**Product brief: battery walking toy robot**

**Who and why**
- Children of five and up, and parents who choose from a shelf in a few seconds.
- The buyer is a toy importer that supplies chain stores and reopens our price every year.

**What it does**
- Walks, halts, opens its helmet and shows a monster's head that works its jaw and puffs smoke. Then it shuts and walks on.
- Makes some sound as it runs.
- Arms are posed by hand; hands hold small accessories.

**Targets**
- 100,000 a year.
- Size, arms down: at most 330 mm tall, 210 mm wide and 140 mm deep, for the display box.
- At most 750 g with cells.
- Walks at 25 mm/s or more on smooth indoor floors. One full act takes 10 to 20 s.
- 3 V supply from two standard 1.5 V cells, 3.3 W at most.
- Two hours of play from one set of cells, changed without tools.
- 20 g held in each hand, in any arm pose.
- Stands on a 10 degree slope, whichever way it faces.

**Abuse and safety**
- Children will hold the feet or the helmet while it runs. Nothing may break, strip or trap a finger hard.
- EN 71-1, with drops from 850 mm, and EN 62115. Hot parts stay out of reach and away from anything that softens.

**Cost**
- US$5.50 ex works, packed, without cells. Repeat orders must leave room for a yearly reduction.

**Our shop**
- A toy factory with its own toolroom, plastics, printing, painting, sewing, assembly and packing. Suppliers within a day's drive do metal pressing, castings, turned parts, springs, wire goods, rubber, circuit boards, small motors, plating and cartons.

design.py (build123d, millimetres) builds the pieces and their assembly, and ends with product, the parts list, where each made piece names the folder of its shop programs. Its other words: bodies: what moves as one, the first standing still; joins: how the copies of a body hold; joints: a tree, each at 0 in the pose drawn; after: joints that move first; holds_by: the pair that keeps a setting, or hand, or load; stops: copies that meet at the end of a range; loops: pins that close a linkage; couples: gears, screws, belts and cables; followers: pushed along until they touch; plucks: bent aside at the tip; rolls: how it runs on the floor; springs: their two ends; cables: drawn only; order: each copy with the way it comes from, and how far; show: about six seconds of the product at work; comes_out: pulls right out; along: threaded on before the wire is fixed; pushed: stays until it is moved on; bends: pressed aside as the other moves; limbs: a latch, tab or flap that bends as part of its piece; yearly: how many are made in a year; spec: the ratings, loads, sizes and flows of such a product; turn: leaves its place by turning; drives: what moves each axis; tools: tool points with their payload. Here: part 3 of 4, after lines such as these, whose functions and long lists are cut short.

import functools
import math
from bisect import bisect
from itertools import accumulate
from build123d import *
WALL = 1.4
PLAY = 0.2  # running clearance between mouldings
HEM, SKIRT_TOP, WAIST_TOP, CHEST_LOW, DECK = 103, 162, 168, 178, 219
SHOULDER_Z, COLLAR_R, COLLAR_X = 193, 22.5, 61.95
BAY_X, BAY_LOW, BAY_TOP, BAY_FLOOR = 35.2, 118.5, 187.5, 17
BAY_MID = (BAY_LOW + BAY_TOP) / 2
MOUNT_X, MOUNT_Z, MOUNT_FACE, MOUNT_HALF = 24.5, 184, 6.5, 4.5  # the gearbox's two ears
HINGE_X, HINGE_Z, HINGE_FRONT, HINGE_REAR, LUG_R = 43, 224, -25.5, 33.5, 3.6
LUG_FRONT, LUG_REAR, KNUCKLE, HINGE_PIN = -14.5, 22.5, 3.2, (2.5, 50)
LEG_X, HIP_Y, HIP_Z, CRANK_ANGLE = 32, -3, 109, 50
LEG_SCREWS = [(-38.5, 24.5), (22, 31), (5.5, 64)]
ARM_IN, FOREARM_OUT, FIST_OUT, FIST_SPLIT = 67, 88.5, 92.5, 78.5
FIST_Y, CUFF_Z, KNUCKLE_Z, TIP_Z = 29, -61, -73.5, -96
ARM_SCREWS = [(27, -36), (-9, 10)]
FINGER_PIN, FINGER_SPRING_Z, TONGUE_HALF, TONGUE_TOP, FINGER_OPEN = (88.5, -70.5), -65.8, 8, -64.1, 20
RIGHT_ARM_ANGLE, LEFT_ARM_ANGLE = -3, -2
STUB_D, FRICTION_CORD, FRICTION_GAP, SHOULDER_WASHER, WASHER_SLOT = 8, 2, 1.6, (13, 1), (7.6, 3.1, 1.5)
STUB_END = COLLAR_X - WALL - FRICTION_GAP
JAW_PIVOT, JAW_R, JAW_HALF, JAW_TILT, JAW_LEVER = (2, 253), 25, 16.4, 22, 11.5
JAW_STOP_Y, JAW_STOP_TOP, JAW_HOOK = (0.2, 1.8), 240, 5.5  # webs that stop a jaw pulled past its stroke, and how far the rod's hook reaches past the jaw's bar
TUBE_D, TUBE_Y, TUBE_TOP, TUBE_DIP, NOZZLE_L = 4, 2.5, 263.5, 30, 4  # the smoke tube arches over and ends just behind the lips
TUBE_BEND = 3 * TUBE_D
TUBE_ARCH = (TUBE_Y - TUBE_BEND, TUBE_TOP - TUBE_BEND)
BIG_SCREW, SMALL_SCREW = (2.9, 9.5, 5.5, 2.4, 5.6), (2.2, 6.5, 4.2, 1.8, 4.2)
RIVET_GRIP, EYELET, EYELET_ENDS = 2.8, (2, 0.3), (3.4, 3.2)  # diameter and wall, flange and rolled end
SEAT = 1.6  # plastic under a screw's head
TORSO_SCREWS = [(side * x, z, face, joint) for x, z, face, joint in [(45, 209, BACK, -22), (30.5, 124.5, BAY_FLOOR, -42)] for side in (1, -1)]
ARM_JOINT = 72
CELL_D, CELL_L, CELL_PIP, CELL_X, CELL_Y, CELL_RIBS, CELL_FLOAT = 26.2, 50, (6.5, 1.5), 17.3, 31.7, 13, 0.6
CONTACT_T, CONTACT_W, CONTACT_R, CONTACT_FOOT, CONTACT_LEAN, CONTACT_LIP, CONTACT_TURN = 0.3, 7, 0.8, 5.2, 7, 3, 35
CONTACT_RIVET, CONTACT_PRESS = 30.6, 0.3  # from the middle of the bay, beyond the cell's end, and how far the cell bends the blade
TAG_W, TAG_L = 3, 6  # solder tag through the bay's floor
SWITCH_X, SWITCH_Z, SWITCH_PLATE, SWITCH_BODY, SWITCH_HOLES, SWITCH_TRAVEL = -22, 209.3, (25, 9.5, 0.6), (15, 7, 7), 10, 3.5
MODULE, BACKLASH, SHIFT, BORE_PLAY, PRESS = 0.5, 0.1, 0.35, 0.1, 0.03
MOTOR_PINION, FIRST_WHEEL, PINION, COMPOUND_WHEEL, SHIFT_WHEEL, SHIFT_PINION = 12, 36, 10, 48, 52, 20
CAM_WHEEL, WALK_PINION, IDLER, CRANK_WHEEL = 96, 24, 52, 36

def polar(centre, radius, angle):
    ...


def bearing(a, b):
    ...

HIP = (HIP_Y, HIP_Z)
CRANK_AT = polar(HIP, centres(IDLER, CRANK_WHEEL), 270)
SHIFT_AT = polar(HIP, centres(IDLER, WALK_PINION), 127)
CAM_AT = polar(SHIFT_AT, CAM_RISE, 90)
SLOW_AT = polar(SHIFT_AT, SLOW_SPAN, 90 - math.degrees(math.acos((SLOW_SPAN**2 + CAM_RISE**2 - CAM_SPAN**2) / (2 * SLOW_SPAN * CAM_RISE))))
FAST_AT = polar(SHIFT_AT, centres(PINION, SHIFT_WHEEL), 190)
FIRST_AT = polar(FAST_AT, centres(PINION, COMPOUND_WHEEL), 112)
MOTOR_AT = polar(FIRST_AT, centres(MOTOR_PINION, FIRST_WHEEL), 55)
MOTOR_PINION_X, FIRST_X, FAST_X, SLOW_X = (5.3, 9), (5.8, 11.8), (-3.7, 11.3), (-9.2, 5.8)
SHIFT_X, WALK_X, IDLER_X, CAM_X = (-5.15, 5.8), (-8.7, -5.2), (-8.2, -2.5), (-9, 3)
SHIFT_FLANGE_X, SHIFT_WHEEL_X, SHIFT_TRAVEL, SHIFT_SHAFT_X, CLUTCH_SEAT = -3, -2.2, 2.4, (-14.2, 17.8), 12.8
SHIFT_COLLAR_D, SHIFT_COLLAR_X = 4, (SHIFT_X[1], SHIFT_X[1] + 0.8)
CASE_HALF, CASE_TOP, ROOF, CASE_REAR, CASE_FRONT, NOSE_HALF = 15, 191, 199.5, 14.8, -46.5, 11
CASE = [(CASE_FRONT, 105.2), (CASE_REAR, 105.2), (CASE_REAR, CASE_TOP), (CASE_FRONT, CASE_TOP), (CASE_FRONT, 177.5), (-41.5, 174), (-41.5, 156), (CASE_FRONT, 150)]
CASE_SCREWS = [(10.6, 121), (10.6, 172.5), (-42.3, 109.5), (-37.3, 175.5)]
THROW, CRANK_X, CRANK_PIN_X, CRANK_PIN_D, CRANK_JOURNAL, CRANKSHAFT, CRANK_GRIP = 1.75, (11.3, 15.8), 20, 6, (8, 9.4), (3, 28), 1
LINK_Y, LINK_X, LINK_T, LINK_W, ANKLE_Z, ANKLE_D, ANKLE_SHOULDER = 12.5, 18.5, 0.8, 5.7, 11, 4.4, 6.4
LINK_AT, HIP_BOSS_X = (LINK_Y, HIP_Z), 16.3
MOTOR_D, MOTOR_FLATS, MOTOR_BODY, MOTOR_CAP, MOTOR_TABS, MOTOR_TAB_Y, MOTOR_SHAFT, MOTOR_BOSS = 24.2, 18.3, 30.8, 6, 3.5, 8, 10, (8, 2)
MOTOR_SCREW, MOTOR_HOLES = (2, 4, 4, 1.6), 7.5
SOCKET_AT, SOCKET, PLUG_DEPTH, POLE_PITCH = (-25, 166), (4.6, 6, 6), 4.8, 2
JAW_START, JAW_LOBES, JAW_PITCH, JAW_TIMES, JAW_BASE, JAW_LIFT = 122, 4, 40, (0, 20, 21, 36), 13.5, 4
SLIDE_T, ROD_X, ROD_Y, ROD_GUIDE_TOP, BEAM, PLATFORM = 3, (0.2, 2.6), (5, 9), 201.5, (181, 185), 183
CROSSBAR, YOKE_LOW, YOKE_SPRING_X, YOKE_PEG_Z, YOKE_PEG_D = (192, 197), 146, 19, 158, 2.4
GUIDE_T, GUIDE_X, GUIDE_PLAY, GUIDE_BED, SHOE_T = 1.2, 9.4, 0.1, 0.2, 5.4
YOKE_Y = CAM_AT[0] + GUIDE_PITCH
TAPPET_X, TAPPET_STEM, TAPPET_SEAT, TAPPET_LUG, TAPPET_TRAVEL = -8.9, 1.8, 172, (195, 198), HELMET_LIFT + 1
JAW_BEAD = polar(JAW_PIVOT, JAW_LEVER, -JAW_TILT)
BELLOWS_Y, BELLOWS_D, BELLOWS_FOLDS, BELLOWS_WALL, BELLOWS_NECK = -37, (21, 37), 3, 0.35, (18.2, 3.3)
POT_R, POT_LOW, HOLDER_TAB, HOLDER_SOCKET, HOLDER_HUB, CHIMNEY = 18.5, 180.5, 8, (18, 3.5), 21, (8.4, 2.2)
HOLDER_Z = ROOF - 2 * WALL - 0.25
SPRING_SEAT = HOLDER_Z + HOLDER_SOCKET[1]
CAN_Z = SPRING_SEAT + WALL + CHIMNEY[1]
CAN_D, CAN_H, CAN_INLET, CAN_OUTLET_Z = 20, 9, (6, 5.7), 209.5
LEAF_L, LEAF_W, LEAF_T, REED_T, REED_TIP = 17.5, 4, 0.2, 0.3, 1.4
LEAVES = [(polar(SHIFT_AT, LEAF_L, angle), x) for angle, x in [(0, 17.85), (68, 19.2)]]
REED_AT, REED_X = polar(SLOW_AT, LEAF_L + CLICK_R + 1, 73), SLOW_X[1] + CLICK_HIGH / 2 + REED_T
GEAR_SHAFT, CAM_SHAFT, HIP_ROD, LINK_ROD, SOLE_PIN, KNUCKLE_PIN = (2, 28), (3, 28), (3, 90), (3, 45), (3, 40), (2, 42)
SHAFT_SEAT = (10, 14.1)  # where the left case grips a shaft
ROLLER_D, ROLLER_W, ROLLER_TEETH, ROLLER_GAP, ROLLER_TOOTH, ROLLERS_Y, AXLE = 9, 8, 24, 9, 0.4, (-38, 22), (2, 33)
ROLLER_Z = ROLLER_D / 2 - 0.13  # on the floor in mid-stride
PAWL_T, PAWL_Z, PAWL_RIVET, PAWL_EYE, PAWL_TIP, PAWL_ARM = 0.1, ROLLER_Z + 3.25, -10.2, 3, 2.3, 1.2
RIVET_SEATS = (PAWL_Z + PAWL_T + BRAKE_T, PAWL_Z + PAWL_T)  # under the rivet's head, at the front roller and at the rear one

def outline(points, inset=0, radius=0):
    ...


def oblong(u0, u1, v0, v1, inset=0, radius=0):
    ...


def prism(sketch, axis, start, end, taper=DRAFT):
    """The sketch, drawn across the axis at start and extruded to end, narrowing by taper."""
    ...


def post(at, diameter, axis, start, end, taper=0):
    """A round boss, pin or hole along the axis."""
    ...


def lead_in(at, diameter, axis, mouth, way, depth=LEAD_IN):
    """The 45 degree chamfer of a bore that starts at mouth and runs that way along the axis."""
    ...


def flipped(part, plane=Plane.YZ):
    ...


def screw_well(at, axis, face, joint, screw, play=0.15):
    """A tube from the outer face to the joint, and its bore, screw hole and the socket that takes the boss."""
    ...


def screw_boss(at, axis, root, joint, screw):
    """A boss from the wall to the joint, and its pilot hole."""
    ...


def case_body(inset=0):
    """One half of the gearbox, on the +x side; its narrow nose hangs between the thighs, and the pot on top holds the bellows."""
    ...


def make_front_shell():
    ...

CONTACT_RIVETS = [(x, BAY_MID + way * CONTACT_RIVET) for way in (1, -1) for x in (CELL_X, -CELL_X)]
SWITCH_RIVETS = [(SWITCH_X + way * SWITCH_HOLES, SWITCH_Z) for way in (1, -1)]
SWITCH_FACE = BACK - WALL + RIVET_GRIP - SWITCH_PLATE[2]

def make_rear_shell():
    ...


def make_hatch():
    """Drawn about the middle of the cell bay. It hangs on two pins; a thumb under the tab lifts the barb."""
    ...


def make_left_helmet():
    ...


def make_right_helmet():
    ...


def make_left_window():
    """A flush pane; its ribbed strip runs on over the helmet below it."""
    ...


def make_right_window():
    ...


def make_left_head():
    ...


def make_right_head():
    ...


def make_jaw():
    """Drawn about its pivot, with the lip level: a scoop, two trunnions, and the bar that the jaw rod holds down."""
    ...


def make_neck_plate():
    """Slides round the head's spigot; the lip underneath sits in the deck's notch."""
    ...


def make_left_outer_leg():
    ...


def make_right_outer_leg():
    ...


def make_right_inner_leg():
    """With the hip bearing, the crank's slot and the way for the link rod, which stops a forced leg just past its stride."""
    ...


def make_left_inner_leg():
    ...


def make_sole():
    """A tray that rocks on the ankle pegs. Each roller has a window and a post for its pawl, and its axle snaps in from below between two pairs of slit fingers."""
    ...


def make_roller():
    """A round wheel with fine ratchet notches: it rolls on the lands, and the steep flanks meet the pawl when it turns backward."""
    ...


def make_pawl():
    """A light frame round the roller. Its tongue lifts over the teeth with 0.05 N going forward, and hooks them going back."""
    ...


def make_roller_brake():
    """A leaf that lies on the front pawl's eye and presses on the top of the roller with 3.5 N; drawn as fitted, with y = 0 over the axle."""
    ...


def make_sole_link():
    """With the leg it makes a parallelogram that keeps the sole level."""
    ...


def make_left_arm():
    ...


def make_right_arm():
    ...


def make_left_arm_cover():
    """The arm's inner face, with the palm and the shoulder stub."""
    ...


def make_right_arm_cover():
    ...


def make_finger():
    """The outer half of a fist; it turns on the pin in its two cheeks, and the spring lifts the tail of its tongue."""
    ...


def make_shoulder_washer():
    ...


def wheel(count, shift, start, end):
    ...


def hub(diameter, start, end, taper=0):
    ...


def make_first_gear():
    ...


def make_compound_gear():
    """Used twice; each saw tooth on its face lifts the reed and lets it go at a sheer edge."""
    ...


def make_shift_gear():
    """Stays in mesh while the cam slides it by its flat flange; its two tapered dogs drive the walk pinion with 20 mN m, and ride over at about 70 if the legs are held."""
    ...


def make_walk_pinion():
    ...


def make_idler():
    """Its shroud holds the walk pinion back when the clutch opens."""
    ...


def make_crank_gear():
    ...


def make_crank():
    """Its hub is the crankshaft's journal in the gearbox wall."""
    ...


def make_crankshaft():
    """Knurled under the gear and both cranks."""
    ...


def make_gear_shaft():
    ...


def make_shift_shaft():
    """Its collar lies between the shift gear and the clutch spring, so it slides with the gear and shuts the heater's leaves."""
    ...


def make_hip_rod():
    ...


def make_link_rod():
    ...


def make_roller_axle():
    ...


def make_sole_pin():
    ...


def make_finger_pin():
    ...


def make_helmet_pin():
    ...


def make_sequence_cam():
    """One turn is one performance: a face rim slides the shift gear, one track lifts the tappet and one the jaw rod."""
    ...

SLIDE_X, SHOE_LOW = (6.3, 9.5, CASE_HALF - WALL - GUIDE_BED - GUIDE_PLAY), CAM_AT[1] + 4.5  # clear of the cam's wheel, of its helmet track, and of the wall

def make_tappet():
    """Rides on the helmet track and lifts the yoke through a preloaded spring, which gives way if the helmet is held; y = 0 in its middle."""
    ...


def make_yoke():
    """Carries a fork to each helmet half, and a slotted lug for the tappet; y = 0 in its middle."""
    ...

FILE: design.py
def make_jaw_rod():
    """Rides on the jaw track, squeezes the bellows with its platform, and holds the jaw shut with its hook; the jaw drops open by its weight."""
    nose_y, nose_z = CAM_AT[0], CAM_AT[1] + JAW_BASE + SLIDE_T / 2 - 0.04
    (front, rear), (low, top), (bead_y, bead_z) = ROD_Y, BEAM, JAW_BEAD
    side = [(BELLOWS_Y + POT_R - 1, top), (BELLOWS_Y + POT_R - 5, PLATFORM), (BELLOWS_Y - 7.5, PLATFORM), (BELLOWS_Y - 7.5, low - 0.5), (BELLOWS_Y + POT_R - 4, low - 1.5), (BELLOWS_Y + POT_R - 1, low), (nose_y - SLIDE_T / 2, low), (nose_y - SLIDE_T / 2, nose_z), (nose_y + SLIDE_T / 2, nose_z), (nose_y + SLIDE_T / 2, low), (rear, low)]
    side += [(rear, bead_z + 1.5), (bead_y + JAW_HOOK, bead_z + 1.5), (bead_y + JAW_HOOK, bead_z + 3.7), (front, bead_z + 3.7), (front, top)]
    with BuildPart() as slider:
        add(prism(outline(side), "X", *ROD_X, 0))
        add(post((nose_y, nose_z), SLIDE_T, "X", *ROD_X))
        add([prism(oblong(BELLOWS_Y - 7, BELLOWS_Y + 9, PLATFORM - 1.8, PLATFORM), "X", start, end, 0.5) for start, end in zip(ROD_X, (-8, 8))])
    return slider.part


def case_openings():
    """Ways for the tappet and yoke and for the smoke holder's hub and tab, and the window that forms the lip of the spring's peg."""
    slot = prism(oblong(CAM_AT[0] - SHOE_T / 2 - 0.25, YOKE_Y + SLIDE_T / 2 + 0.25, CASE_TOP - 2.5, CASE_TOP + 0.5), "X", -1, CASE_HALF - WALL, 0.5)
    tab = prism(oblong(BELLOWS_Y - HOLDER_TAB / 2 - 0.1, BELLOWS_Y + HOLDER_TAB / 2 + 0.1, HOLDER_Z - 0.05, HOLDER_Z + WALL + 0.05), "X", POT_R - 3, POT_R + 0.5, 0)
    under_peg = prism(oblong(YOKE_Y - 1.3, YOKE_Y + 1.3, YOKE_PEG_Z - YOKE_PEG_D / 2 - 1.6, YOKE_PEG_Z - YOKE_PEG_D / 2 + 0.3), "X", CASE_HALF - 2.5, YOKE_SPRING_X + 2.2, 0.5)
    return [slot, post((0, BELLOWS_Y), HOLDER_HUB + 2, "Z", ROOF - 2.5, ROOF + 0.5), tab, under_peg]


def case_wells():
    return [screw_well(at, "X", CASE_HALF, 1, SMALL_SCREW) for at in CASE_SCREWS]


def gearbox_ear():
    """A slotted ear with two gussets, for the screw into the rear shell."""
    root, tip, front = CASE_HALF - 0.5, MOUNT_X + 3.5, MOUNT_FACE - SEAT
    lean = (MOUNT_X - root) * math.tan(math.radians(0.5))
    with BuildSketch() as slot:
        with Locations((MOUNT_X + 3, MOUNT_Z)):
            SlotCenterToCenter(6, BIG_SCREW[0] + 0.3)
    with BuildPart() as ear:
        add([prism(oblong(front - 7, front + 0.5, MOUNT_Z + way * (MOUNT_HALF - 1.3), MOUNT_Z + way * MOUNT_HALF), "X", root, tip, 0.5) for way in (1, -1)])
        add(prism(outline([(root, front - 6), (tip, front + 0.3), (root, front + 0.3)]), "Z", MOUNT_Z - 6, MOUNT_Z + 6, 0), mode=Mode.INTERSECT)
        add(prism(oblong(front - lean, MOUNT_FACE + lean, MOUNT_Z - MOUNT_HALF, MOUNT_Z + MOUNT_HALF), "X", root, tip, 0.5))
        add(prism(slot.sketch, "Y", front - 1, MOUNT_FACE + 1, 0), mode=Mode.SUBTRACT)
    return ear.part

def case_half(side):
    """What both halves have, drawn on the +x side; side is where the half lies on the robot. The fixed shafts are pressed into the left one, and find chamfered bores in the right."""
    wall = CASE_HALF - WALL
    shafts = [(FIRST_AT, FIRST_X, 2), (FAST_AT, FAST_X, 2), (SLOW_AT, SLOW_X, 2), (CAM_AT, CAM_X, 3), (HIP, IDLER_X, 3), (SHIFT_AT, (WALK_X[0], CLUTCH_SEAT - PLAY), 2), (LINK_AT, (-11, 11), 3)]
    front_guide = CAM_AT[0] - SHOE_T / 2 - GUIDE_PLAY - GUIDE_T / 2
    guides = [(YOKE_Y + way * (SLIDE_T / 2 + GUIDE_PLAY + GUIDE_T / 2), YOKE_LOW + 2) for way in (1, -1)] + [(front_guide, CAM_AT[1] + 1)] * (side < 0)
    peg_end = YOKE_SPRING_X + 2.2
    with BuildPart() as half:
        add(case_body())
        add(prism(oblong(ROD_Y[0] - 1.8, ROD_Y[1] + 1.8, CASE_TOP - 1, ROD_GUIDE_TOP), "X", 0, ROD_X[1] + 1.8 if side > 0 else WALL))  # guide of the jaw rod
        add([post(HIP, 6.4, "X", CASE_HALF - 0.5, HIP_BOSS_X), gearbox_ear()])
        add(post((YOKE_Y, YOKE_PEG_Z), YOKE_PEG_D, "X", CASE_HALF - 0.5, peg_end + 1.2, 0.5))  # anchors the yoke's spring
        add(prism(oblong(YOKE_Y - 0.9, YOKE_Y + 0.9, YOKE_PEG_Z - YOKE_PEG_D / 2 - 1.2, YOKE_PEG_Z), "X", peg_end, peg_end + 1.2, 0))
        add(case_body(WALL), mode=Mode.SUBTRACT)
        add(prism(oblong(guides[1][0], guides[0][0], YOKE_LOW + 2.5, CASE_TOP - 1.2), "X", wall + 0.5, wall - GUIDE_BED, 0))  # bed that the yoke's leg slides on
        if side < 0:
            add(prism(oblong(front_guide, guides[1][0], SHOE_LOW, CASE_TOP - 1.2), "X", wall + 0.5, wall - GUIDE_BED, 0))  # and the tappet's shoe
        add(case_openings(), mode=Mode.SUBTRACT)
        add([prism(oblong(y - GUIDE_T / 2, y + GUIDE_T / 2, low, CASE_TOP - 1), "X", wall + 0.5, GUIDE_X, 0.5) for y, low in guides])  # guides of the yoke and the tappet
        cheek = ROD_X[1] + 0.15 if side > 0 else 0.05
        add(prism(oblong(front_guide - GUIDE_T / 2 - 0.3, front_guide + GUIDE_T / 2 - 0.1, BEAM[0] + 1, CASE_TOP - 1), "X", wall + 0.5, cheek, 0.5))  # keeps the jaw rod's nose on its track
        for at, span, diameter in shafts:
            end, through = side * span[side > 0] + PLAY, at in (HIP, LINK_AT) or (at == SHIFT_AT and side > 0)
            floor = HIP_BOSS_X if through else SHAFT_SEAT[1] + 0.15 * (at == SHIFT_AT)
            add(post(at, diameter + 3.2, "X", wall + 0.5, end, 0.55))
            mouth = diameter + BORE_PLAY
            if side > 0 and at != SHIFT_AT:
                floor, mouth = SHAFT_SEAT[0], diameter - PRESS
                add(post(at, mouth, "X", HIP_BOSS_X if through else SHAFT_SEAT[1], min(end, floor)), mode=Mode.SUBTRACT)
            if floor > end:
                add(post(at, diameter + BORE_PLAY, "X", floor, end, -0.55), mode=Mode.SUBTRACT)
                mouth = diameter + BORE_PLAY + 2 * (floor - end) * math.tan(math.radians(0.55))
            add(lead_in(at, mouth, "X", end, 1, 0.6 if side < 0 else 0.3), mode=Mode.SUBTRACT)
        add(post(CRANK_AT, CRANK_JOURNAL[0] + BORE_PLAY, "X", 0, NOSE_HALF), mode=Mode.SUBTRACT)
    return half.part


def motor_section(grow=0):
    with BuildSketch() as sketch:
        Circle(MOTOR_D / 2 + grow)
        Rectangle(2 * MOTOR_D, MOTOR_FLATS + 2 * grow, mode=Mode.INTERSECT)
    return sketch.sketch


def rod_way():
    return prism(oblong(ROD_Y[0] - 0.15, ROD_Y[1] + 0.15, CASE_TOP - 2.5, ROD_GUIDE_TOP + 0.5), "X", -1, ROD_X[1] + PLAY, 0)


MOTOR_SCREWS = [(MOTOR_AT[0] + way * MOTOR_HOLES, MOTOR_AT[1]) for way in (1, -1)]


def make_left_case():
    """Carries the motor, the socket, the heater's leaves and the reed."""
    wall = CASE_HALF - WALL
    at_motor = Pos(*MOTOR_AT)
    with BuildPart() as case:
        add(case_half(1))
        add(rod_way(), mode=Mode.SUBTRACT)
        for way in (1, -1):
            y = CAM_AT[0] + way * (SLIDE_T / 2 + 0.05)
            add(prism(oblong(y, y + way * (GUIDE_T + 0.4), CAM_AT[1] + JAW_BASE + JAW_LIFT + 0.8, BEAM[0] - 0.3), "X", wall, ROD_X[0], 0.5))  # guides of the rod's nose
        add(prism(at_motor * motor_section(1.7), "X", CASE_HALF - 0.5, CASE_HALF + 12))
        add(prism(at_motor * motor_section(0.12), "X", CASE_HALF + 12, CASE_HALF, 0.5), mode=Mode.SUBTRACT)
        add(post(MOTOR_AT, MOTOR_BOSS[0] + 0.1, "X", wall, CASE_HALF), mode=Mode.SUBTRACT)
        add([post(at, MOTOR_SCREW[0] + 0.3, "X", wall, CASE_HALF) for at in MOTOR_SCREWS], mode=Mode.SUBTRACT)
        (y, z), (high, long, wide) = SOCKET_AT, SOCKET
        for way in (1, -1):
            corner = [(-long / 2, wide / 2 + 0.05), (long / 2 + 0.05, wide / 2 + 0.05), (long / 2 + 0.05, wide / 2 - 0.8), (long / 2 + 1.3, wide / 2 - 0.8), (long / 2 + 1.3, wide / 2 + 1.3), (-long / 2, wide / 2 + 1.3)]
            add(prism(outline([(y + u, z + way * v) for u, v in corner]), "X", CASE_HALF - 0.5, CASE_HALF + high - 1, 0.5))  # nest of the socket
        for at, x in LEAVES:
            add([post(at, 5, "X", CASE_HALF - 0.5, x, 1), post(at, 4.6, "X", wall + 0.5, wall - 2.4)])
            add(post(at, 1.7, "X", x, wall - 2.4), mode=Mode.SUBTRACT)
        fences = [polar(REED_AT, 3.9, bearing(REED_AT, SLOW_AT) + turn) for turn in (90, -90)]
        add([post(at, 1.8, "X", wall + 0.5, REED_X - 1, 0.55) for at in fences])  # keep the reed from turning on its screw
        add([prism(oblong(y, CASE_REAR - 0.8, z - 2, z + 2), "X", wall + 0.5, 0.05, 0.55) for y, z in CASE_SCREWS if y > 0])  # ties the rear bosses to the wall
        add(prism(oblong(CASE_FRONT + 0.8, CASE_SCREWS[2][0] + 1.8, CASE[0][1] + 0.8, CASE_SCREWS[2][1] + 1.8), "X", wall + 0.5, 0.05, 0.55))  # and the low one to its corner
        for boss, pilot in [screw_boss(at, "X", wall + 0.5, -1, SMALL_SCREW) for at in CASE_SCREWS] + [screw_boss(REED_AT, "X", wall + 1.2, REED_X, SMALL_SCREW)]:
            add(boss)
            add(pilot, mode=Mode.SUBTRACT)
    return case.part


def make_right_case():
    with BuildPart() as case:
        add(case_half(-1))
        add([tube for tube, _ in case_wells()])
        add([hole for _, bore in case_wells() for hole in bore], mode=Mode.SUBTRACT)
    return flipped(case.part)


BELLOWS_H = HOLDER_Z - PLATFORM


def bellows_body(inset=0):
    """Revolved from its folds. About 2.5 N squeeze it through its stroke, for a puff of 2.3 cm3, eight times what the smoke tube holds.
    The open neck fits by its outside, which the mould sizes; its wall comes out near 1.2 mm and is drawn like the rest"""
    small, large, neck, top = BELLOWS_D[0] / 2, BELLOWS_D[1] / 2, BELLOWS_NECK[0] / 2, BELLOWS_H + BELLOWS_NECK[1]
    rise = BELLOWS_H / (2 * BELLOWS_FOLDS)
    radial = inset * math.hypot(large - small, rise) / rise
    folds = [((large if k % 2 else small) - radial, rise * k) for k in range(1, 2 * BELLOWS_FOLDS)]
    with BuildPart() as body:
        with BuildSketch(Plane.XZ) as half:
            Polygon((0, inset), (small - 0.2 * inset, inset), *folds, (small - 0.2 * inset, BELLOWS_H - inset), (neck - inset, BELLOWS_H - inset), (neck - inset, top), (0, top), align=None)
            fillet(half.vertices().group_by(Axis.X)[-1], 0.8 - inset)
            fillet([v for v in half.vertices() if abs(v.X - small + radial) < 0.01 and rise < v.Y < BELLOWS_H - rise], 0.6 + inset)
        revolve(axis=Axis.Z)
    return body.part


def make_bellows():
    with BuildPart() as bellows:
        add(bellows_body())
        add(bellows_body(BELLOWS_WALL), mode=Mode.SUBTRACT)
    return bellows.part


def make_smoke_holder():
    """Lid of the bellows, in heat-proof plastic; the hot can is sealed into its chimney with silicone, 3 mm or more clear of all ABS. Drawn from its underside."""
    (socket, depth), (chimney, _), top = HOLDER_SOCKET, CHIMNEY, CAN_Z - HOLDER_Z
    with BuildPart() as holder:
        with BuildSketch():
            Circle(POT_R - WALL - PLAY)
            RectangleRounded(2 * POT_R - 0.6, HOLDER_TAB, 0.8)
        extrude(amount=WALL)
        add([hub(HOLDER_HUB, WALL, depth + WALL, 1), hub(chimney, depth + WALL, top, 1)])
        add([hub(socket, 0, depth), lead_in((0, 0), socket, "Z", 0, 1)], mode=Mode.SUBTRACT)
        add([hub(CAN_INLET[0] + BORE_PLAY, depth, top), lead_in((0, 0), CAN_INLET[0] + BORE_PLAY, "Z", top, -1, 0.3)], mode=Mode.SUBTRACT)
    return holder.part


LEAF_OUTLINE = [(-6, 1.2), (-3, 1.2), (-3, 3), (3, 3), (4.5, LEAF_W / 2), (LEAF_L + 2, LEAF_W / 2)]  # solder tag, screw eye and blade
REED_OUTLINE = [(-3, 3), (3, 3), (4.5, LEAF_W / 2), (LEAF_L - 5, LEAF_W / 2), (LEAF_L - 2, REED_TIP / 2), (LEAF_L + 2, REED_TIP / 2)]  # its tip drops between the saw teeth


def leaf_outline(side):
    """A blade along +x from its screw eye."""
    return [*((x, -y) for x, y in side), *side[::-1]]


def blade(side, thickness):
    with BuildPart() as leaf:
        with BuildSketch():
            add(outline(leaf_outline(side), radius=0.4))
            Circle(1.2, mode=Mode.SUBTRACT)
        extrude(amount=thickness)
    return leaf.part


def make_heater_leaf():
    return blade(LEAF_OUTLINE, LEAF_T)


def make_reed():
    """Stands 0.7 mm clear of the gear, is lifted as far again, and rings at about 1 kHz five times a second."""
    return blade(REED_OUTLINE, REED_T)


def contact_blade():
    """Length of the straight from the foot's bend to the crown that meets the cell."""
    lean = math.radians(CONTACT_LEAN)
    return (CELL_Y - BAY_FLOOR - CONTACT_R - CONTACT_T) / math.cos(lean)


def contact_strip():
    """Side view from the bay's floor (y = 0), with the cell's end at z = 0 and the foot turned away from the cell."""
    middle, lean = CONTACT_R + CONTACT_T / 2, math.radians(CONTACT_LEAN)
    bend = CONTACT_PRESS - (contact_blade() * math.sin(lean) + middle + CONTACT_T / 2)
    with BuildLine() as path:
        foot = Line((CONTACT_T / 2, bend - CONTACT_FOOT), (CONTACT_T / 2, bend))
        root = JernArc(foot @ 1, foot % 1, middle, CONTACT_LEAN - 90)
        blade_line = PolarLine(root @ 1, contact_blade(), CONTACT_LEAN)
        crown = JernArc(blade_line @ 1, blade_line % 1, middle, -CONTACT_TURN)
        PolarLine(crown @ 1, CONTACT_LIP, CONTACT_LEAN - CONTACT_TURN)
    with BuildSketch() as strip:
        trace(path.line, CONTACT_T)
    return strip.sketch, bend


RIVET_FROM_END = CELL_L / 2 - CONTACT_RIVET


def contacts(places):
    strip, bend = contact_strip()
    with BuildPart() as contact:
        add([prism(strip, "X", x - CONTACT_W / 2, x + CONTACT_W / 2, 0) for x in places])
        add(prism(oblong(places[0] - CONTACT_W / 2, places[-1] + CONTACT_W / 2, bend - CONTACT_FOOT, bend - 1), "Y", 0, CONTACT_T, 0))
        add([post((x, RIVET_FROM_END), 2.1, "Y", 0, CONTACT_T) for x in places], mode=Mode.SUBTRACT)
    return contact.part


def make_cell_contact():
    """Its tag goes through the bay's floor, keeps it from turning, and takes the lead."""
    with BuildLine() as path:
        turn = JernArc((CONTACT_T / 2, contact_strip()[1] - CONTACT_FOOT), (0, -1), CONTACT_R + CONTACT_T / 2, -90)
        PolarLine(turn @ 1, TAG_L, 180)
    with BuildSketch() as tag:
        trace(path.line, CONTACT_T)
    with BuildPart() as contact:
        add([contacts([0]), prism(tag.sketch, "X", -TAG_W / 2, TAG_W / 2, 0)])
    return contact.part


def make_bridge_contact():
    return contacts([-CELL_X, CELL_X])


def coil(outer, wire, length):
    with BuildPart() as spring:
        with BuildSketch():
            Circle(outer / 2)
            Circle(outer / 2 - wire, mode=Mode.SUBTRACT)
        extrude(amount=length)
    return spring.part


# outer diameter, wire and fitted length
CLUTCH_SPRING = (3.8, 0.4, CLUTCH_SEAT - SHIFT_COLLAR_X[1])
FINGER_SPRING = (3.4, 0.45, FIST_OUT - WALL - FIST_SPLIT)
BELLOWS_SPRING = (7.4, 0.5, SPRING_SEAT - PLATFORM - BELLOWS_WALL)
YOKE_SPRING = (4, 0.35, CROSSBAR[0] - YOKE_PEG_Z - YOKE_PEG_D / 2)
TAPPET_SPRING = (5, 0.5, TAPPET_LUG[0] - TAPPET_SEAT)


def make_clutch_spring():
    return coil(*CLUTCH_SPRING)


def make_finger_spring():
    return coil(*FINGER_SPRING)


def make_bellows_spring():
    return coil(*BELLOWS_SPRING)


def make_tappet_spring():
    return coil(*TAPPET_SPRING)


def make_yoke_spring():
    return coil(*YOKE_SPRING)


# ---------------------------------------------------------------- Bought parts
def make_screw(diameter, length, head, height, _boss):
    with BuildPart() as screw:
        with BuildSketch(Plane.XZ):
            Polygon((0, -length), (0.1 * diameter, -length), (diameter / 2, 0.8 * diameter - length), (diameter / 2, 0), (head / 2, 0), (head / 2, 0.55 * height), (head / 3, height), (0, height), align=None)
        revolve(axis=Axis.Z)
        with BuildSketch(Plane.XY.offset(height)):
            Rectangle(head / 2, 0.5)
            Rectangle(0.5, head / 2)
        extrude(amount=-height / 2, mode=Mode.SUBTRACT)
    return screw.part


def make_dowel(diameter, length):
    with BuildPart() as pin:
        add(hub(diameter, 0, length))
        chamfer(pin.edges().filter_by(GeomType.CIRCLE), diameter / 10)
    return pin.part


def make_rivet(grip):
    with BuildPart() as rivet:
        with BuildSketch(Plane.XZ):
            with BuildLine():
                Polyline((1.75, 0), (1, 0), (1, -grip), (1.75, -grip))
                RadiusArc((1.75, -grip), (0, -grip - 1.2), 1.9)
                Line((0, -grip - 1.2), (0, 1.2))
                RadiusArc((0, 1.2), (1.75, 0), 1.9)
            make_face()
        revolve(axis=Axis.Z)
    return rivet.part


def make_eyelet(grip):
    """A tubular rivet as set: the flange lies on z = 0, and the far end is rolled over."""
    (outer, wall), (flange, rolled) = EYELET, EYELET_ENDS
    with BuildPart() as rivet:
        add([hub(flange, 0, wall), hub(outer, 0, -grip), hub(rolled, -grip, -grip - 1.5 * wall)])
        add(hub(outer - 2 * wall, wall, -grip - 1.5 * wall), mode=Mode.SUBTRACT)
        fillet([edge for end in (0, -1) for edge in rivet.edges().group_by(Axis.Z)[end]], 0.8 * wall)
    return rivet.part


def make_friction_ring():
    with BuildPart() as ring:
        Torus((STUB_D + FRICTION_CORD) / 2, FRICTION_CORD / 2)
    return ring.part


def make_motor():
    """Can motor of size 280; its front, with two M2 holes, lies on z = 0."""
    with BuildPart() as motor:
        add(prism(motor_section(), "Z", 0, MOTOR_CAP - MOTOR_BODY, 0))
        fillet(motor.faces().sort_by(Axis.Z)[-1].edges(), 0.9)
        add(prism(motor_section(-0.5), "Z", MOTOR_CAP - MOTOR_BODY, -MOTOR_BODY, 0))
        add([hub(MOTOR_BOSS[0], 0, MOTOR_BOSS[1]), hub(MOTOR_BOSS[0], -MOTOR_BODY, -MOTOR_BODY - MOTOR_TABS / 2)])
        add([hub(2.04, MOTOR_BOSS[1], -3), *(post((way * MOTOR_HOLES, 0), MOTOR_SCREW[0], "Z", 0, -3.5) for way in (1, -1))], mode=Mode.SUBTRACT)
        with Locations(*[(way * MOTOR_TAB_Y, 0, -MOTOR_BODY - MOTOR_TABS / 2) for way in (1, -1)]):
            Box(0.4, 2.4, MOTOR_TABS)
    return motor.part


def make_motor_screw():
    diameter, length, head, height = MOTOR_SCREW
    with BuildPart() as screw:
        with BuildSketch(Plane.XZ):
            Polygon((0, -length), (0.75, -length), (diameter / 2, 0.25 - length), (diameter / 2, 0), (head / 2, 0), (head / 2, 0.7), (0.3 * head, height), (0, height), align=None)
        revolve(axis=Axis.Z)
        with BuildSketch(Plane.XY.offset(height)):
            Rectangle(head / 2, 0.5)
            Rectangle(0.5, head / 2)
        extrude(amount=-height / 2, mode=Mode.SUBTRACT)
    return screw.part


def make_socket():
    """Two poles; it lies on x = 0 with its mouth toward -y, a key slot on top and its solder tails behind."""
    high, long, wide = SOCKET
    with BuildPart() as socket:
        add(prism(oblong(0, high, -wide / 2, wide / 2), "Y", -long / 2, long / 2, 0))
        add([post((high / 2, way * POLE_PITCH / 2), 0.6, "Y", long / 2, long / 2 + 3.5) for way in (1, -1)])
        add([prism(room, "Y", -long / 2, PLUG_DEPTH - long / 2, 0) for room in (oblong(0, high, -wide / 2, wide / 2, 0.6), oblong(1, high, -0.6, 0.6))], mode=Mode.SUBTRACT)
    return socket.part


def make_plug():
    """Drawn in its socket, with the key and a flange to pull it by."""
    high, long, wide = SOCKET
    with BuildPart() as plug:
        add([prism(body, "Y", -long / 2, PLUG_DEPTH - long / 2, 0) for body in (oblong(0, high, -wide / 2, wide / 2, 0.59), oblong(1, high, -0.5, 0.5))])
        add(prism(oblong(0.3, high + 0.6, -wide / 2, wide / 2), "Y", -long / 2, -long / 2 - 2.2, 0))
    return plug.part


def make_motor_shaft():
    with BuildPart() as shaft:
        add(hub(2, -2.9, MOTOR_SHAFT))
        chamfer(shaft.edges().group_by(Axis.Z)[-1], 0.2)
    return shaft.part


def make_motor_pinion():
    with BuildPart() as pinion:
        add(wheel(MOTOR_PINION, 0, *MOTOR_PINION_X))
        add(hub(1.97, *MOTOR_PINION_X), mode=Mode.SUBTRACT)
    return pinion.part


def make_capacitor():
    """A ceramic disc whose legs span the motor's tags."""
    with BuildPart() as capacitor:
        add([post((0, 3), 4, "Z", -0.9, 0.9), post((0, 0), 0.5, "X", 0.2 - MOTOR_TAB_Y, -1), post((0, 0), 0.5, "X", 1, MOTOR_TAB_Y - 0.2)])
        add([post((x, 0), 0.5, "Y", -0.2, 2) for x in (1.1, -1.1)])
    return capacitor.part


def make_fuse():
    """A resettable disc on two legs along -y."""
    with BuildPart() as fuse:
        add([post((0, 0), 7, "Z", -1.2, 1.2), *[post((x, 0), 0.6, "Y", 0, -7) for x in (2.5, -2.5)]])
    return fuse.part


def make_cell():
    with BuildPart() as cell:
        add(hub(CELL_D, 0, CELL_L - CELL_PIP[1]))
        fillet(cell.edges().filter_by(GeomType.CIRCLE), 1)
        add(hub(CELL_PIP[0], CELL_L - CELL_PIP[1], CELL_L))
    return cell.part


KNOB = (6, 4.5, 5)


def make_switch():
    """Slide switch on a plate with two eyes; the plate's underside lies on z = 0."""
    with BuildPart() as switch:
        with BuildSketch():
            RectangleRounded(*SWITCH_PLATE[:2], 0.8)
            with GridLocations(2 * SWITCH_HOLES, 1, 2, 1):
                Circle(1.05, mode=Mode.SUBTRACT)
        extrude(amount=SWITCH_PLATE[2])
        Box(*SWITCH_BODY, align=(Align.CENTER, Align.CENTER, Align.MAX))
        with Locations(*[(x, 0, -SWITCH_BODY[2] - 2) for x in (-4.5, 0, 4.5)]):
            Box(0.5, 2, 4)
        Box(KNOB[0] + SWITCH_TRAVEL + 0.04, KNOB[1] + 0.2, 4, mode=Mode.SUBTRACT)
        with Locations((0, 0, -3)):
            Box(KNOB[0] + SWITCH_TRAVEL + 3, KNOB[1] + 1.4, 2.1, mode=Mode.SUBTRACT)
    return switch.part


def make_switch_knob():
    with BuildPart() as knob:
        with Locations((0, 0, -3)):
            Box(KNOB[0] + 2, KNOB[1] + 1.2, 2)
        add(prism(oblong(-KNOB[0] / 2, KNOB[0] / 2, -KNOB[1] / 2, KNOB[1] / 2), "Z", -2, KNOB[2], 0))
        with Locations((0, 0, KNOB[2])):
            with GridLocations(1.4, 1, 3, 1):
                Box(0.5, KNOB[1], 0.8, mode=Mode.SUBTRACT)
    return knob.part


def make_smoke_unit():
    """A closed can of oiled wadding round a 6 ohm coil: air in underneath, smoke out behind, two tags at the left."""
    outlet, (inlet, spigot) = CAN_OUTLET_Z - CAN_Z, CAN_INLET
    with BuildPart() as can:
        add(hub(CAN_D, 0, CAN_H))
        fillet(can.edges().filter_by(GeomType.CIRCLE), 0.8)
        add([hub(inlet, 0, 0.5 - spigot), hub(inlet, 0.5 - spigot, -spigot, 30), post((0, outlet), 3, "Y", 0, CAN_D / 2 + 4)])
        add([post((y, 5), 1, "X", 0, CAN_D / 2 + 2) for y in (1, 4)])
        add([hub(CAN_D - 1, 0.5, CAN_H - 0.5), hub(4, 1, -spigot), post((0, outlet), 2.2, "Y", 0, CAN_D / 2 + 4)], mode=Mode.SUBTRACT)
    return can.part


# ---------------------------------------------------------------- Places
def on_x(x, at, way=1, turn=0):
    """A piece's z along the robot's x, through the point (y, z)."""
    return Location(Plane((x, *at), x_dir=(0, 1, 0), z_dir=(way, 0, 0))) * Rot(0, 0, turn)


def on_y(y, at, way=1):
    return Location(Plane((at[0], y, at[1]), x_dir=(1, 0, 0), z_dir=(0, way, 0)))


def meshed(at, teeth, mate_at, mate_teeth, mate_turn, pitches=0):
    """The turn at which a gear's gap meets its mate's tooth."""
    line = bearing(mate_at, at)
    return line + 180 + (180 + 360 * pitches - (mate_turn - line) * mate_teeth) / teeth


SLOW_TURN = meshed(SLOW_AT, PINION, CAM_AT, CAM_WHEEL, 0)
SHIFT_TURN = meshed(SHIFT_AT, SHIFT_PINION, SLOW_AT, COMPOUND_WHEEL, SLOW_TURN)
FAST_TURN = meshed(FAST_AT, PINION, SHIFT_AT, SHIFT_WHEEL, SHIFT_TURN)
FIRST_TURN = meshed(FIRST_AT, PINION, FAST_AT, COMPOUND_WHEEL, FAST_TURN)
MOTOR_TURN = meshed(MOTOR_AT, MOTOR_PINION, FIRST_AT, FIRST_WHEEL, FIRST_TURN)
IDLER_TURN = meshed(HIP, IDLER, CRANK_AT, CRANK_WHEEL, CRANK_ANGLE)
WALK_TURN = meshed(SHIFT_AT, WALK_PINION, HIP, IDLER, IDLER_TURN, 3)

SIDES = {"left": 1, "right": -1}
CRANK_PIN = {side: polar(CRANK_AT, side * THROW, CRANK_ANGLE) for side in (1, -1)}
SWING = {side: bearing(HIP, pin) + 90 for side, pin in CRANK_PIN.items()}
ANKLE = {side: polar(HIP, HIP_Z - ANKLE_Z, angle - 90) for side, angle in SWING.items()}
LEG = {side: Pos(side * LEG_X, *HIP) * Rot(angle, 0, 0) * Pos(0, -HIP_Y, -HIP_Z) for side, angle in SWING.items()}
SOLE = {side: Pos(side * LEG_X, y - HIP_Y, z - ANKLE_Z) for side, (y, z) in ANKLE.items()}
LINK = {side: on_x(side * (LINK_X + LINK_T / 2) - LINK_T / 2, polar(LINK_AT, (HIP_Z - ANKLE_Z) / 2, angle - 90), 1, angle) for side, angle in SWING.items()}
ROLLERS = [SOLE[side] * Pos(0, y, 0) for side in (1, -1) for y in ROLLERS_Y]
ROLLER_AXIS = on_x(0, (0, ROLLER_Z))
ARM = {1: Pos(0, 0, SHOULDER_Z) * Rot(LEFT_ARM_ANGLE, 0, 0), -1: Pos(0, 0, SHOULDER_Z) * Rot(RIGHT_ARM_ANGLE, 0, 0)}
HAND = {1: ARM[1], -1: ARM[-1] * Pos(0, 2 * FIST_Y, 0) * Rot(0, 0, 180)}
MOTOR = on_x(CASE_HALF, MOTOR_AT, -1)
SWITCH = on_y(SWITCH_FACE, (SWITCH_X, SWITCH_Z))
FUSE = SWITCH * Pos(-7.55, 6.5, -SWITCH_BODY[2] - 2.5)
SMOKE = Pos(0, BELLOWS_Y, CAN_Z)
CONNECTOR = Pos(CASE_HALF, *SOCKET_AT)
LEAF = [on_x(x, at, 1, bearing(at, SHIFT_AT)) for at, x in LEAVES]
WASHER_X = STUB_END - SHOULDER_WASHER[1]
CONTACT_GRIP = WALL + CONTACT_T


if __name__ == "__main__":
    big_screw, small_screw, rivet, contact_rivet = make_screw(*BIG_SCREW), make_screw(*SMALL_SCREW), make_rivet(RIVET_GRIP), make_rivet(CONTACT_GRIP)
    compound_gear, gear_shaft, crank, leaf, yoke_spring = make_compound_gear(), make_gear_shaft(), make_crank(), make_heater_leaf(), make_yoke_spring()
    sole, link, sole_pin, roller, axle, pawl, brake = make_sole(), make_sole_link(), make_sole_pin(), make_roller(), make_roller_axle(), make_pawl(), make_roller_brake()
    finger, finger_pin, finger_spring, washer, ring = make_finger(), make_finger_pin(), make_finger_spring(), make_shoulder_washer(), make_friction_ring()
    helmet_pin, cell, cell_contact, motor_screw, eyelet = make_helmet_pin(), make_cell(), make_cell_contact(), make_motor_screw(), make_eyelet(RIVET_GRIP)
    assembly = Compound(children=[
        Location() * make_rear_shell(),  # Rear shell-1
        Location() * make_front_shell(),  # Front shell-1
        Pos(0, 0, BAY_MID) * make_hatch(),  # Hatch-1
        *[on_y(joint + SEAT, (x, z)) * big_screw for x, z, _, joint in TORSO_SCREWS],  # Torso screw
        Pos(0, BAY_FLOOR, BAY_MID - CELL_L / 2) * make_bridge_contact(),  # Bridge contact-1
        *[Pos(side * CELL_X, BAY_FLOOR, BAY_MID + CELL_L / 2) * Rot(0, 180, 0) * cell_contact for side in (1, -1)],  # Cell contact
        *[on_y(BAY_FLOOR + CONTACT_T, at) * contact_rivet for at in CONTACT_RIVETS],  # Contact rivet
        *[Pos(side * CELL_X, CELL_Y, BAY_MID + side * CELL_L / 2) * Rot(90 + 90 * side, 0, 0) * cell for side in (1, -1)],  # Cell
        SWITCH * make_switch(),  # Switch-1
        SWITCH * Pos(SWITCH_TRAVEL / 2, 0, 0) * make_switch_knob(),  # Switch knob-1
        *[on_y(SWITCH_FACE + SWITCH_PLATE[2], at) * eyelet for at in SWITCH_RIVETS],  # Switch rivet
        FUSE * make_fuse(),  # Fuse-1
        Location() * make_left_case(),  # Left case-1
        Location() * make_right_case(),  # Right case-1
        *[on_x(-1 - SEAT, at, -1) * small_screw for at in CASE_SCREWS],  # Case screw
        *[on_y(MOUNT_FACE - SEAT, (side * MOUNT_X, MOUNT_Z), -1) * big_screw for side in (1, -1)],  # Gearbox screw
        CONNECTOR * make_socket(),  # Socket-1
        CONNECTOR * make_plug(),  # Plug-1
        MOTOR * make_motor(),  # Motor-1
        *[on_x(CASE_HALF - WALL, at, -1) * motor_screw for at in MOTOR_SCREWS],  # Motor screw
        MOTOR * make_motor_shaft(),  # Motor shaft-1
        MOTOR * Pos(0, 0, 0.6 - MOTOR_BODY - MOTOR_TABS) * make_capacitor(),  # Capacitor-1
        on_x(0, MOTOR_AT, 1, MOTOR_TURN) * make_motor_pinion(),  # Motor pinion-1
        *[on_x(0, at) * gear_shaft for at in (FIRST_AT, FAST_AT, SLOW_AT)],  # Gear shaft
        on_x(0, FIRST_AT, 1, FIRST_TURN) * make_first_gear(),  # First gear-1
        on_x(FAST_X[0] - SLOW_X[0], FAST_AT, 1, FAST_TURN) * compound_gear,  # Compound gear-1
        on_x(0, SLOW_AT, 1, SLOW_TURN) * compound_gear,  # Compound gear-2
        on_x(0, SHIFT_AT, 1, SHIFT_TURN) * make_shift_gear(),  # Shift gear-1
        on_x(0, SHIFT_AT) * make_shift_shaft(),  # Shift shaft-1
        on_x(SHIFT_COLLAR_X[1], SHIFT_AT) * make_clutch_spring(),  # Clutch spring-1
        on_x(0, SHIFT_AT, 1, WALK_TURN) * make_walk_pinion(),  # Walk pinion-1
        on_x(0, HIP) * make_hip_rod(),  # Hip rod-1
        on_x(0, LINK_AT) * make_link_rod(),  # Link rod-1
        on_x(0, HIP, 1, IDLER_TURN) * make_idler(),  # Idler-1
        on_x(0, CRANK_AT, 1, CRANK_ANGLE) * make_crank_gear(),  # Crank gear-1
        on_x(0, CRANK_AT) * make_crankshaft(),  # Crankshaft-1
        *[on_x(0, CRANK_AT, side, 90 + side * (CRANK_ANGLE - 90)) * crank for side in (1, -1)],  # Crank
        on_x(-CAM_SHAFT[1] / 2, CAM_AT) * make_dowel(*CAM_SHAFT),  # Cam shaft-1
        on_x(0, CAM_AT) * make_sequence_cam(),  # Sequence cam-1
        Pos(0, CAM_AT[0], 0) * make_tappet(),  # Tappet-1
        Pos(TAPPET_X, CAM_AT[0], TAPPET_SEAT) * make_tappet_spring(),  # Tappet spring-1
        Pos(0, YOKE_Y, 0) * make_yoke(),  # Yoke-1
        *[Pos(side * YOKE_SPRING_X, YOKE_Y, CROSSBAR[0] - YOKE_SPRING[2]) * yoke_spring for side in (1, -1)],  # Yoke spring
        Location() * make_jaw_rod(),  # Jaw rod-1
        Pos(0, BELLOWS_Y, PLATFORM) * make_bellows(),  # Bellows-1
        Pos(0, BELLOWS_Y, PLATFORM + BELLOWS_WALL) * make_bellows_spring(),  # Bellows spring-1
        Pos(0, BELLOWS_Y, HOLDER_Z) * make_smoke_holder(),  # Smoke holder-1

        SMOKE * make_smoke_unit(),  # Smoke unit-1
        *[place * leaf for place in LEAF],  # Heater leaf
        *[place * Pos(0, 0, LEAF_T) * small_screw for place in LEAF],  # Leaf screw
        on_x(REED_X - REED_T, REED_AT, 1, bearing(REED_AT, SLOW_AT)) * make_reed(),  # Reed-1
        on_x(REED_X - REED_T, REED_AT, -1) * small_screw,  # Reed screw-1
        Location() * make_left_head(),  # Left head-1
        Location() * make_right_head(),  # Right head-1
        Pos(0, *JAW_PIVOT) * Rot(-JAW_TILT, 0, 0) * make_jaw(),  # Jaw-1
        Pos(0, 0, DECK) * make_neck_plate(),  # Neck plate-1
        Location() * make_left_helmet(),  # Left helmet-1
        Location() * make_right_helmet(),  # Right helmet-1
        Location() * make_left_window(),  # Left window-1
        Location() * make_right_window(),  # Right window-1
        *[on_y((LUG_FRONT + LUG_REAR) / 2, (side * HINGE_X, HINGE_Z)) * helmet_pin for side in (1, -1)],  # Helmet pin
        LEG[1] * make_left_outer_leg(),  # Left outer leg-1
        LEG[1] * make_left_inner_leg(),  # Left inner leg-1
        LEG[-1] * make_right_outer_leg(),  # Right outer leg-1
        LEG[-1] * make_right_inner_leg(),  # Right inner leg-1
        *[LEG[side] * on_x(side * (1 + SEAT), at, side) * small_screw for side in (1, -1) for at in LEG_SCREWS],  # Leg screw
        *[SOLE[side] * sole for side in (1, -1)],  # Sole
        *[SOLE[side] * on_x(0, (LINK_Y, ANKLE_Z)) * sole_pin for side in (1, -1)],  # Sole pin
        *[LINK[side] * link for side in (1, -1)],  # Sole link
        *[place * ROLLER_AXIS * roller for place in ROLLERS],  # Roller
        *[place * ROLLER_AXIS * axle for place in ROLLERS],  # Roller axle
        *[place * Pos(0, 0, PAWL_Z) * pawl for place in ROLLERS],  # Pawl
        *[place * Pos(0, 0, PAWL_Z + PAWL_T) * brake for place in ROLLERS[::2]],  # Roller brake
        *[place * Pos(0, PAWL_RIVET, seat) * rivet for place, seat in zip(ROLLERS, 2 * RIVET_SEATS)],  # Pawl rivet
        ARM[1] * make_left_arm(),  # Left arm-1
        ARM[1] * make_left_arm_cover(),  # Left arm cover-1
        ARM[-1] * make_right_arm(),  # Right arm-1
        ARM[-1] * make_right_arm_cover(),  # Right arm cover-1
        *[ARM[side] * on_x(side * (ARM_JOINT - SEAT), at, -side) * small_screw for side in (1, -1) for at in ARM_SCREWS],  # Arm screw
        *[ARM[side] * on_x(side * (STUB_END + FRICTION_GAP / 2), (0, 0)) * ring for side in (1, -1)],  # Friction ring
        *[ARM[side] * on_x(side * WASHER_X, (0, 0), side) * washer for side in (1, -1)],  # Shoulder washer
        *[ARM[side] * on_x(side * WASHER_X, (0, 0), -side) * big_screw for side in (1, -1)],  # Shoulder screw
        *[HAND[side] * finger for side in (1, -1)],  # Finger
        *[HAND[side] * on_y(FIST_Y, FINGER_PIN) * finger_pin for side in (1, -1)],  # Finger pin
        *[HAND[side] * on_x(FIST_SPLIT, (FIST_Y, FINGER_SPRING_Z)) * finger_spring for side in (1, -1)],  # Finger spring
    ])


# ---------------------------------------------------------------- Product
X, Y, Z = [1, 0, 0], [0, 1, 0], [0, 0, 1]


def spot(place, *point):
    return [round(v, 3) for v in (place * Pos(*point)).position]


def heading(place, *way):
    return [round(v, 5) for v in (place * Pos(*way)).position - place.position]


def copies(name, *numbers):
    return [f"{name}-{k}" for k in numbers]


def made(material, finish, *names, **words):
    return {name: {"folder": name.lower().replace(" ", "_"), "material": material, "finish": finish, **words} for name in names}


def bought(what, *names, **words):
    return {name: {"bought": what, **words} for name in names}


def hinge(name, at, axis=X, on="torso", **words):
    return {"name": name, "type": "hinge", "on": on, "moves": name, "at": list(at), "axis": axis, **words}


def geared(follows, drive, teeth, drive_teeth, *between):
    return {"follows": follows, "drive": drive, "ratio": -drive_teeth / teeth, "between": list(between)}


def put(names, way=None, travel=30):
    return {"put": names if isinstance(names, list) else [names], **({"from": list(way), "travel": travel} if way else {})}


def lead(finish, *points):
    return {"d": 1.1, "finish": finish, "through": [["torso", list(point), list(way)] for point, way in points]}


LEFTWARD, RIGHTWARD, FRONT, REAR, ABOVE, BELOW = (1, 0, 0), (-1, 0, 0), (0, -1, 0), (0, 1, 0), (0, 0, 1), (0, 0, -1)
LIMBS = [("left", "Left", 1, 1), ("right", "Right", -1, 2)]
ROLLER_NAMES = [f"{name} {end} roller" for name in SIDES for end in ("front", "rear")]
JAW_OPEN = JAW_TILT + math.degrees(math.asin(JAW_LIFT / JAW_LEVER - math.sin(math.radians(JAW_TILT))))
CAM_RATIO = -CAM_WHEEL / PINION * COMPOUND_WHEEL / SHIFT_PINION * SHIFT_WHEEL / PINION  # turns of the driven gear to one of the cam


def sole_steps(k):
    rollers = (2 * k - 1, 2 * k)
    steps = [put(f"Sole-{k}")]
    for n in rollers:
        steps += [{"group": f"roller {n}", "steps": [put(f"Roller-{n}"), put(f"Roller axle-{n}", LEFTWARD, 30)]}, put(f"@roller {n}", BELOW, 20)]
    return steps + [put(copies("Pawl", *rollers), ABOVE, 20), put(f"Roller brake-{k}", ABOVE, 20), put(copies("Pawl rivet", *rollers), ABOVE, 20), put(f"Sole link-{k}", ABOVE, 20), put(f"Sole pin-{k}", LEFTWARD, 45)]


def leg_steps(name, title, side, k):
    out = (side, 0, 0)
    return [
        put(f"{title} inner leg-1", out, 45),
        {"group": f"{name} sole", "steps": sole_steps(k)},
        put(f"@{name} sole", out, 45),
        put(f"{title} outer leg-1", out, 45),
        put(copies("Leg screw", 3 * k - 2, 3 * k - 1, 3 * k), out, 30),
    ]


def arm_steps(name, title, side, k):
    inward = (-side, 0, 0)
    steps = [put(f"{title} arm-1"), put(f"Finger-{k}", heading(ARM[side], 0, 0, -1), 20), put(f"Finger pin-{k}", heading(ARM[side], 0, 1, 0), 45), put(f"Finger spring-{k}", inward, 30)]
    steps += [put(f"{title} arm cover-1", inward, 30), put(copies("Arm screw", 2 * k - 1, 2 * k), inward, 20)]
    steps += [put(f"{piece}-{k}", inward, 15) for piece in ("Friction ring", "Shoulder washer", "Shoulder screw")]
    return [{"group": f"{name} arm", "steps": steps}, put(f"@{name} arm", FRONT, 40)]


def helmet_steps(name, title, side, k):
    steps = [put(f"{title} helmet-1"), put(f"{title} window-1", FRONT, 25)]
    return [{"group": f"{name} helmet", "steps": steps}, {"put": [f"@{name} helmet"], "path": [[side * 3.6, 0, 0], [0, 0, 12], [side * 55, 0, 0]]}, put(f"Helmet pin-{k}", FRONT, 60)]


GEARBOX_STEPS = [
    put("Left case-1"),
    put([*copies("Gear shaft", 1, 2, 3), "Cam shaft-1"], RIGHTWARD),
    put(["Hip rod-1", "Link rod-1"], LEFTWARD, 65),
    {"group": "motor", "steps": [put(["Motor-1", "Motor shaft-1"]), put("Motor pinion-1", RIGHTWARD, 10), put("Capacitor-1", LEFTWARD, 10)]},
    put("@motor", LEFTWARD),
    put(copies("Motor screw", 1, 2), RIGHTWARD),
    put("Reed-1", RIGHTWARD),
    put("Reed screw-1", RIGHTWARD),
    put(copies("Compound gear", 1, 2), RIGHTWARD),
    put("First gear-1", RIGHTWARD),
    put("Jaw rod-1", RIGHTWARD),
    {"group": "smoke pump", "steps": [put("Smoke holder-1"), put("Smoke unit-1", ABOVE, 15), put("Bellows spring-1", BELOW, 20), put("Bellows-1", BELOW, 20)]},
    put("@smoke pump", RIGHTWARD, 40),
    put("Clutch spring-1", RIGHTWARD),
    put("Shift shaft-1", RIGHTWARD, 35),
    put("Shift gear-1", RIGHTWARD),
    put("Sequence cam-1", RIGHTWARD),
    put("Idler-1", RIGHTWARD, 50),
    put("Walk pinion-1", RIGHTWARD),
    {"group": "crankshaft", "steps": [put("Crank gear-1"), put("Crankshaft-1", LEFTWARD)]},
    put("@crankshaft", RIGHTWARD),
    put("Crank-1", LEFTWARD),
    put("Right case-1", RIGHTWARD, 50),
    put(copies("Case screw", 1, 2, 3, 4), RIGHTWARD),
    put("Crank-2", RIGHTWARD),
    put("Heater leaf-1", LEFTWARD),
    put("Heater leaf-2", LEFTWARD),
    put(copies("Leaf screw", 1, 2), LEFTWARD),
    put("Socket-1", LEFTWARD),
    {"group": "lifter", "steps": [put("Tappet-1"), put("Tappet spring-1", ABOVE, 30), put("Yoke-1", REAR, 10)]},
    put("@lifter", ABOVE, 50),
    put("Yoke spring-1", LEFTWARD),
    put("Yoke spring-2", RIGHTWARD),
]
HEAD_STEPS = [put("Left head-1"), put("Jaw-1", RIGHTWARD), put("Right head-1", RIGHTWARD), put("Neck plate-1", FRONT, 45)]

MOTOR_TAGS = [spot(MOTOR, way * MOTOR_TAB_Y, 0, -MOTOR_BODY - MOTOR_TABS) for way in (1, -1)]
LEAF_TAGS = [spot(place, -5, 0, LEAF_T) for place in LEAF]
HEATER_TAGS = [spot(SMOKE, CAN_D / 2 + 2, y, 5) for y in (1, 4)]
CONTACT_TAGS = [(side * CELL_X, BAY_FLOOR - CONTACT_R - TAG_L + 1, BAY_MID + CELL_L / 2 - contact_strip()[1] + CONTACT_FOOT + CONTACT_R + CONTACT_T) for side in (1, -1)]
SOCKET_TAILS = [spot(CONNECTOR, SOCKET[0] / 2, SOCKET[1] / 2 + 3.5, way * POLE_PITCH / 2) for way in (1, -1)]
PLUG_POLES = [spot(CONNECTOR, SOCKET[0] / 2, -SOCKET[1] / 2 - 2.2, way * POLE_PITCH / 2) for way in (1, -1)]
TUBE_NECK, TUBE_AIM = polar(TUBE_ARCH, TUBE_BEND, 90 + TUBE_DIP), (0, *polar((0, 0), 1, 180 + TUBE_DIP))

product = {
    "name": "Star Master battery walking toy robot",
    "yearly": 100000,
    "pieces": {
        **made("ABS", "#1c1c1e plastic", "Rear shell", "Front shell", "Hatch", "Neck plate", "Left helmet", "Right helmet", "Left case", "Right case", "Sole", "Finger"),
        **made("ABS", "#1c1c1e plastic", "Left outer leg", "Left inner leg", "Right outer leg", "Right inner leg", "Left arm", "Left arm cover", "Right arm", "Right arm cover"),
        **made("ABS", "#e0201c plastic", "Left head", "Right head", "Jaw"),
        **made("PS", "#b01028 clear", "Left window", "Right window"),
        **made("acetal (POM)", "white plastic", "First gear", "Compound gear", "Shift gear", "Walk pinion", "Idler", "Crank gear", "Crank", "Sequence cam", "Jaw rod"),
        **made("PA6", "white plastic", "Tappet"),
        **made("PA6-GF30", "black plastic", "Smoke holder"),
        **made("acetal (POM)", "#1c1c1e plastic", "Yoke"),
        **made("LDPE", "white plastic", "Bellows", flexible=True),
        **made("zinc", "zinc", "Roller"),
        **made("cold-heading steel C10C", "steel", "Crankshaft", "Shift shaft", "Gear shaft", "Link rod", "Sole pin", "Finger pin", "Helmet pin", "Roller axle"),
        **made("bolt steel 23MnB4", "steel", "Hip rod"),
        **made("galvanised steel DX51D", "zinc steel", "Sole link", "Shoulder washer"),
        **made("stainless spring steel 301", "stainless steel", "Pawl", "Roller brake", "Reed", flexible=True),
        **made("phosphor bronze", "phosphor bronze", "Heater leaf", "Cell contact", "Bridge contact", flexible=True),
        **made("spring steel", "steel", "Clutch spring", "Bellows spring", "Finger spring", "Tappet spring", "Yoke spring"),
        **bought(f"TAPPING {BIG_SCREW[0]}x{BIG_SCREW[1]}", "Torso screw", "Gearbox screw", "Shoulder screw"),
        **bought(f"ISO7045 M{MOTOR_SCREW[0]}x{MOTOR_SCREW[1]}", "Motor screw"),
        **bought(f"TAPPING {SMALL_SCREW[0]}x{SMALL_SCREW[1]}", "Case screw", "Leaf screw", "Reed screw", "Leg screw", "Arm screw"),
        **bought(f"RIVET 2x{RIVET_GRIP}", "Pawl rivet"),
        **bought(f"RIVET 2x{CONTACT_GRIP:.1f}", "Contact rivet"),
        **bought("brass eyelet rivet, tube 2 x 0.3 x 4, drawn as set", "Switch rivet", material="brass", finish="brass", grams=0.07, set=True),
        **bought(f"ISO2338 {CAM_SHAFT[0]}x{CAM_SHAFT[1]}", "Cam shaft"),
        **bought(f"ORING {STUB_D}x{FRICTION_CORD}", "Friction ring"),
        **bought("small brushed DC motor 280, 3 V, 9000 rpm", "Motor", material="steel", finish="zinc steel", grams=41.5,
                 threads=[{"male": False, "d": MOTOR_SCREW[0], "pitch": 0.4, "from": [way * MOTOR_HOLES, 0, 0], "to": [way * MOTOR_HOLES, 0, -3.5]} for way in (1, -1)]),
        **bought("small brushed DC motor 280, 3 V, 9000 rpm", "Motor shaft", material="steel", finish="steel", grams=0.3),
        **bought("brass motor pinion, module 0.5, 12 teeth, bore 2", "Motor pinion", material="brass", finish="brass", grams=0.7),
        **bought("keyed connector socket, 2 poles, 2 mm pitch, 2 A", "Socket", material="PA6", finish="white plastic", grams=0.2),
        **bought("keyed connector plug, 2 poles, 2 mm pitch, 2 A, crimped", "Plug", material="PA6", finish="white plastic", grams=0.2),
        **bought("ceramic capacitor 100 nF 50 V", "Capacitor", material="ceramic", finish="#c88a32 plastic", grams=0.2),
        **bought("resettable fuse 1.6 A 16 V", "Fuse", material="epoxy", finish="#d8b030 plastic", grams=0.4),
        **bought("alkaline C cell LR14 1.5 V", "Cell", material="steel", finish="#b87333 paint", grams=70),
        **bought("panel slide switch SPDT 3 A, 3.5 mm travel", "Switch", material="steel", finish="zinc steel", grams=2.5),
        **bought("panel slide switch SPDT 3 A, 3.5 mm travel", "Switch knob", material="PA6", finish="black plastic", grams=0.3),
        **bought("toy smoke generator 3 V 1.5 W, oiled wick in a can", "Smoke unit", material="steel", finish="zinc steel", grams=5),
    },
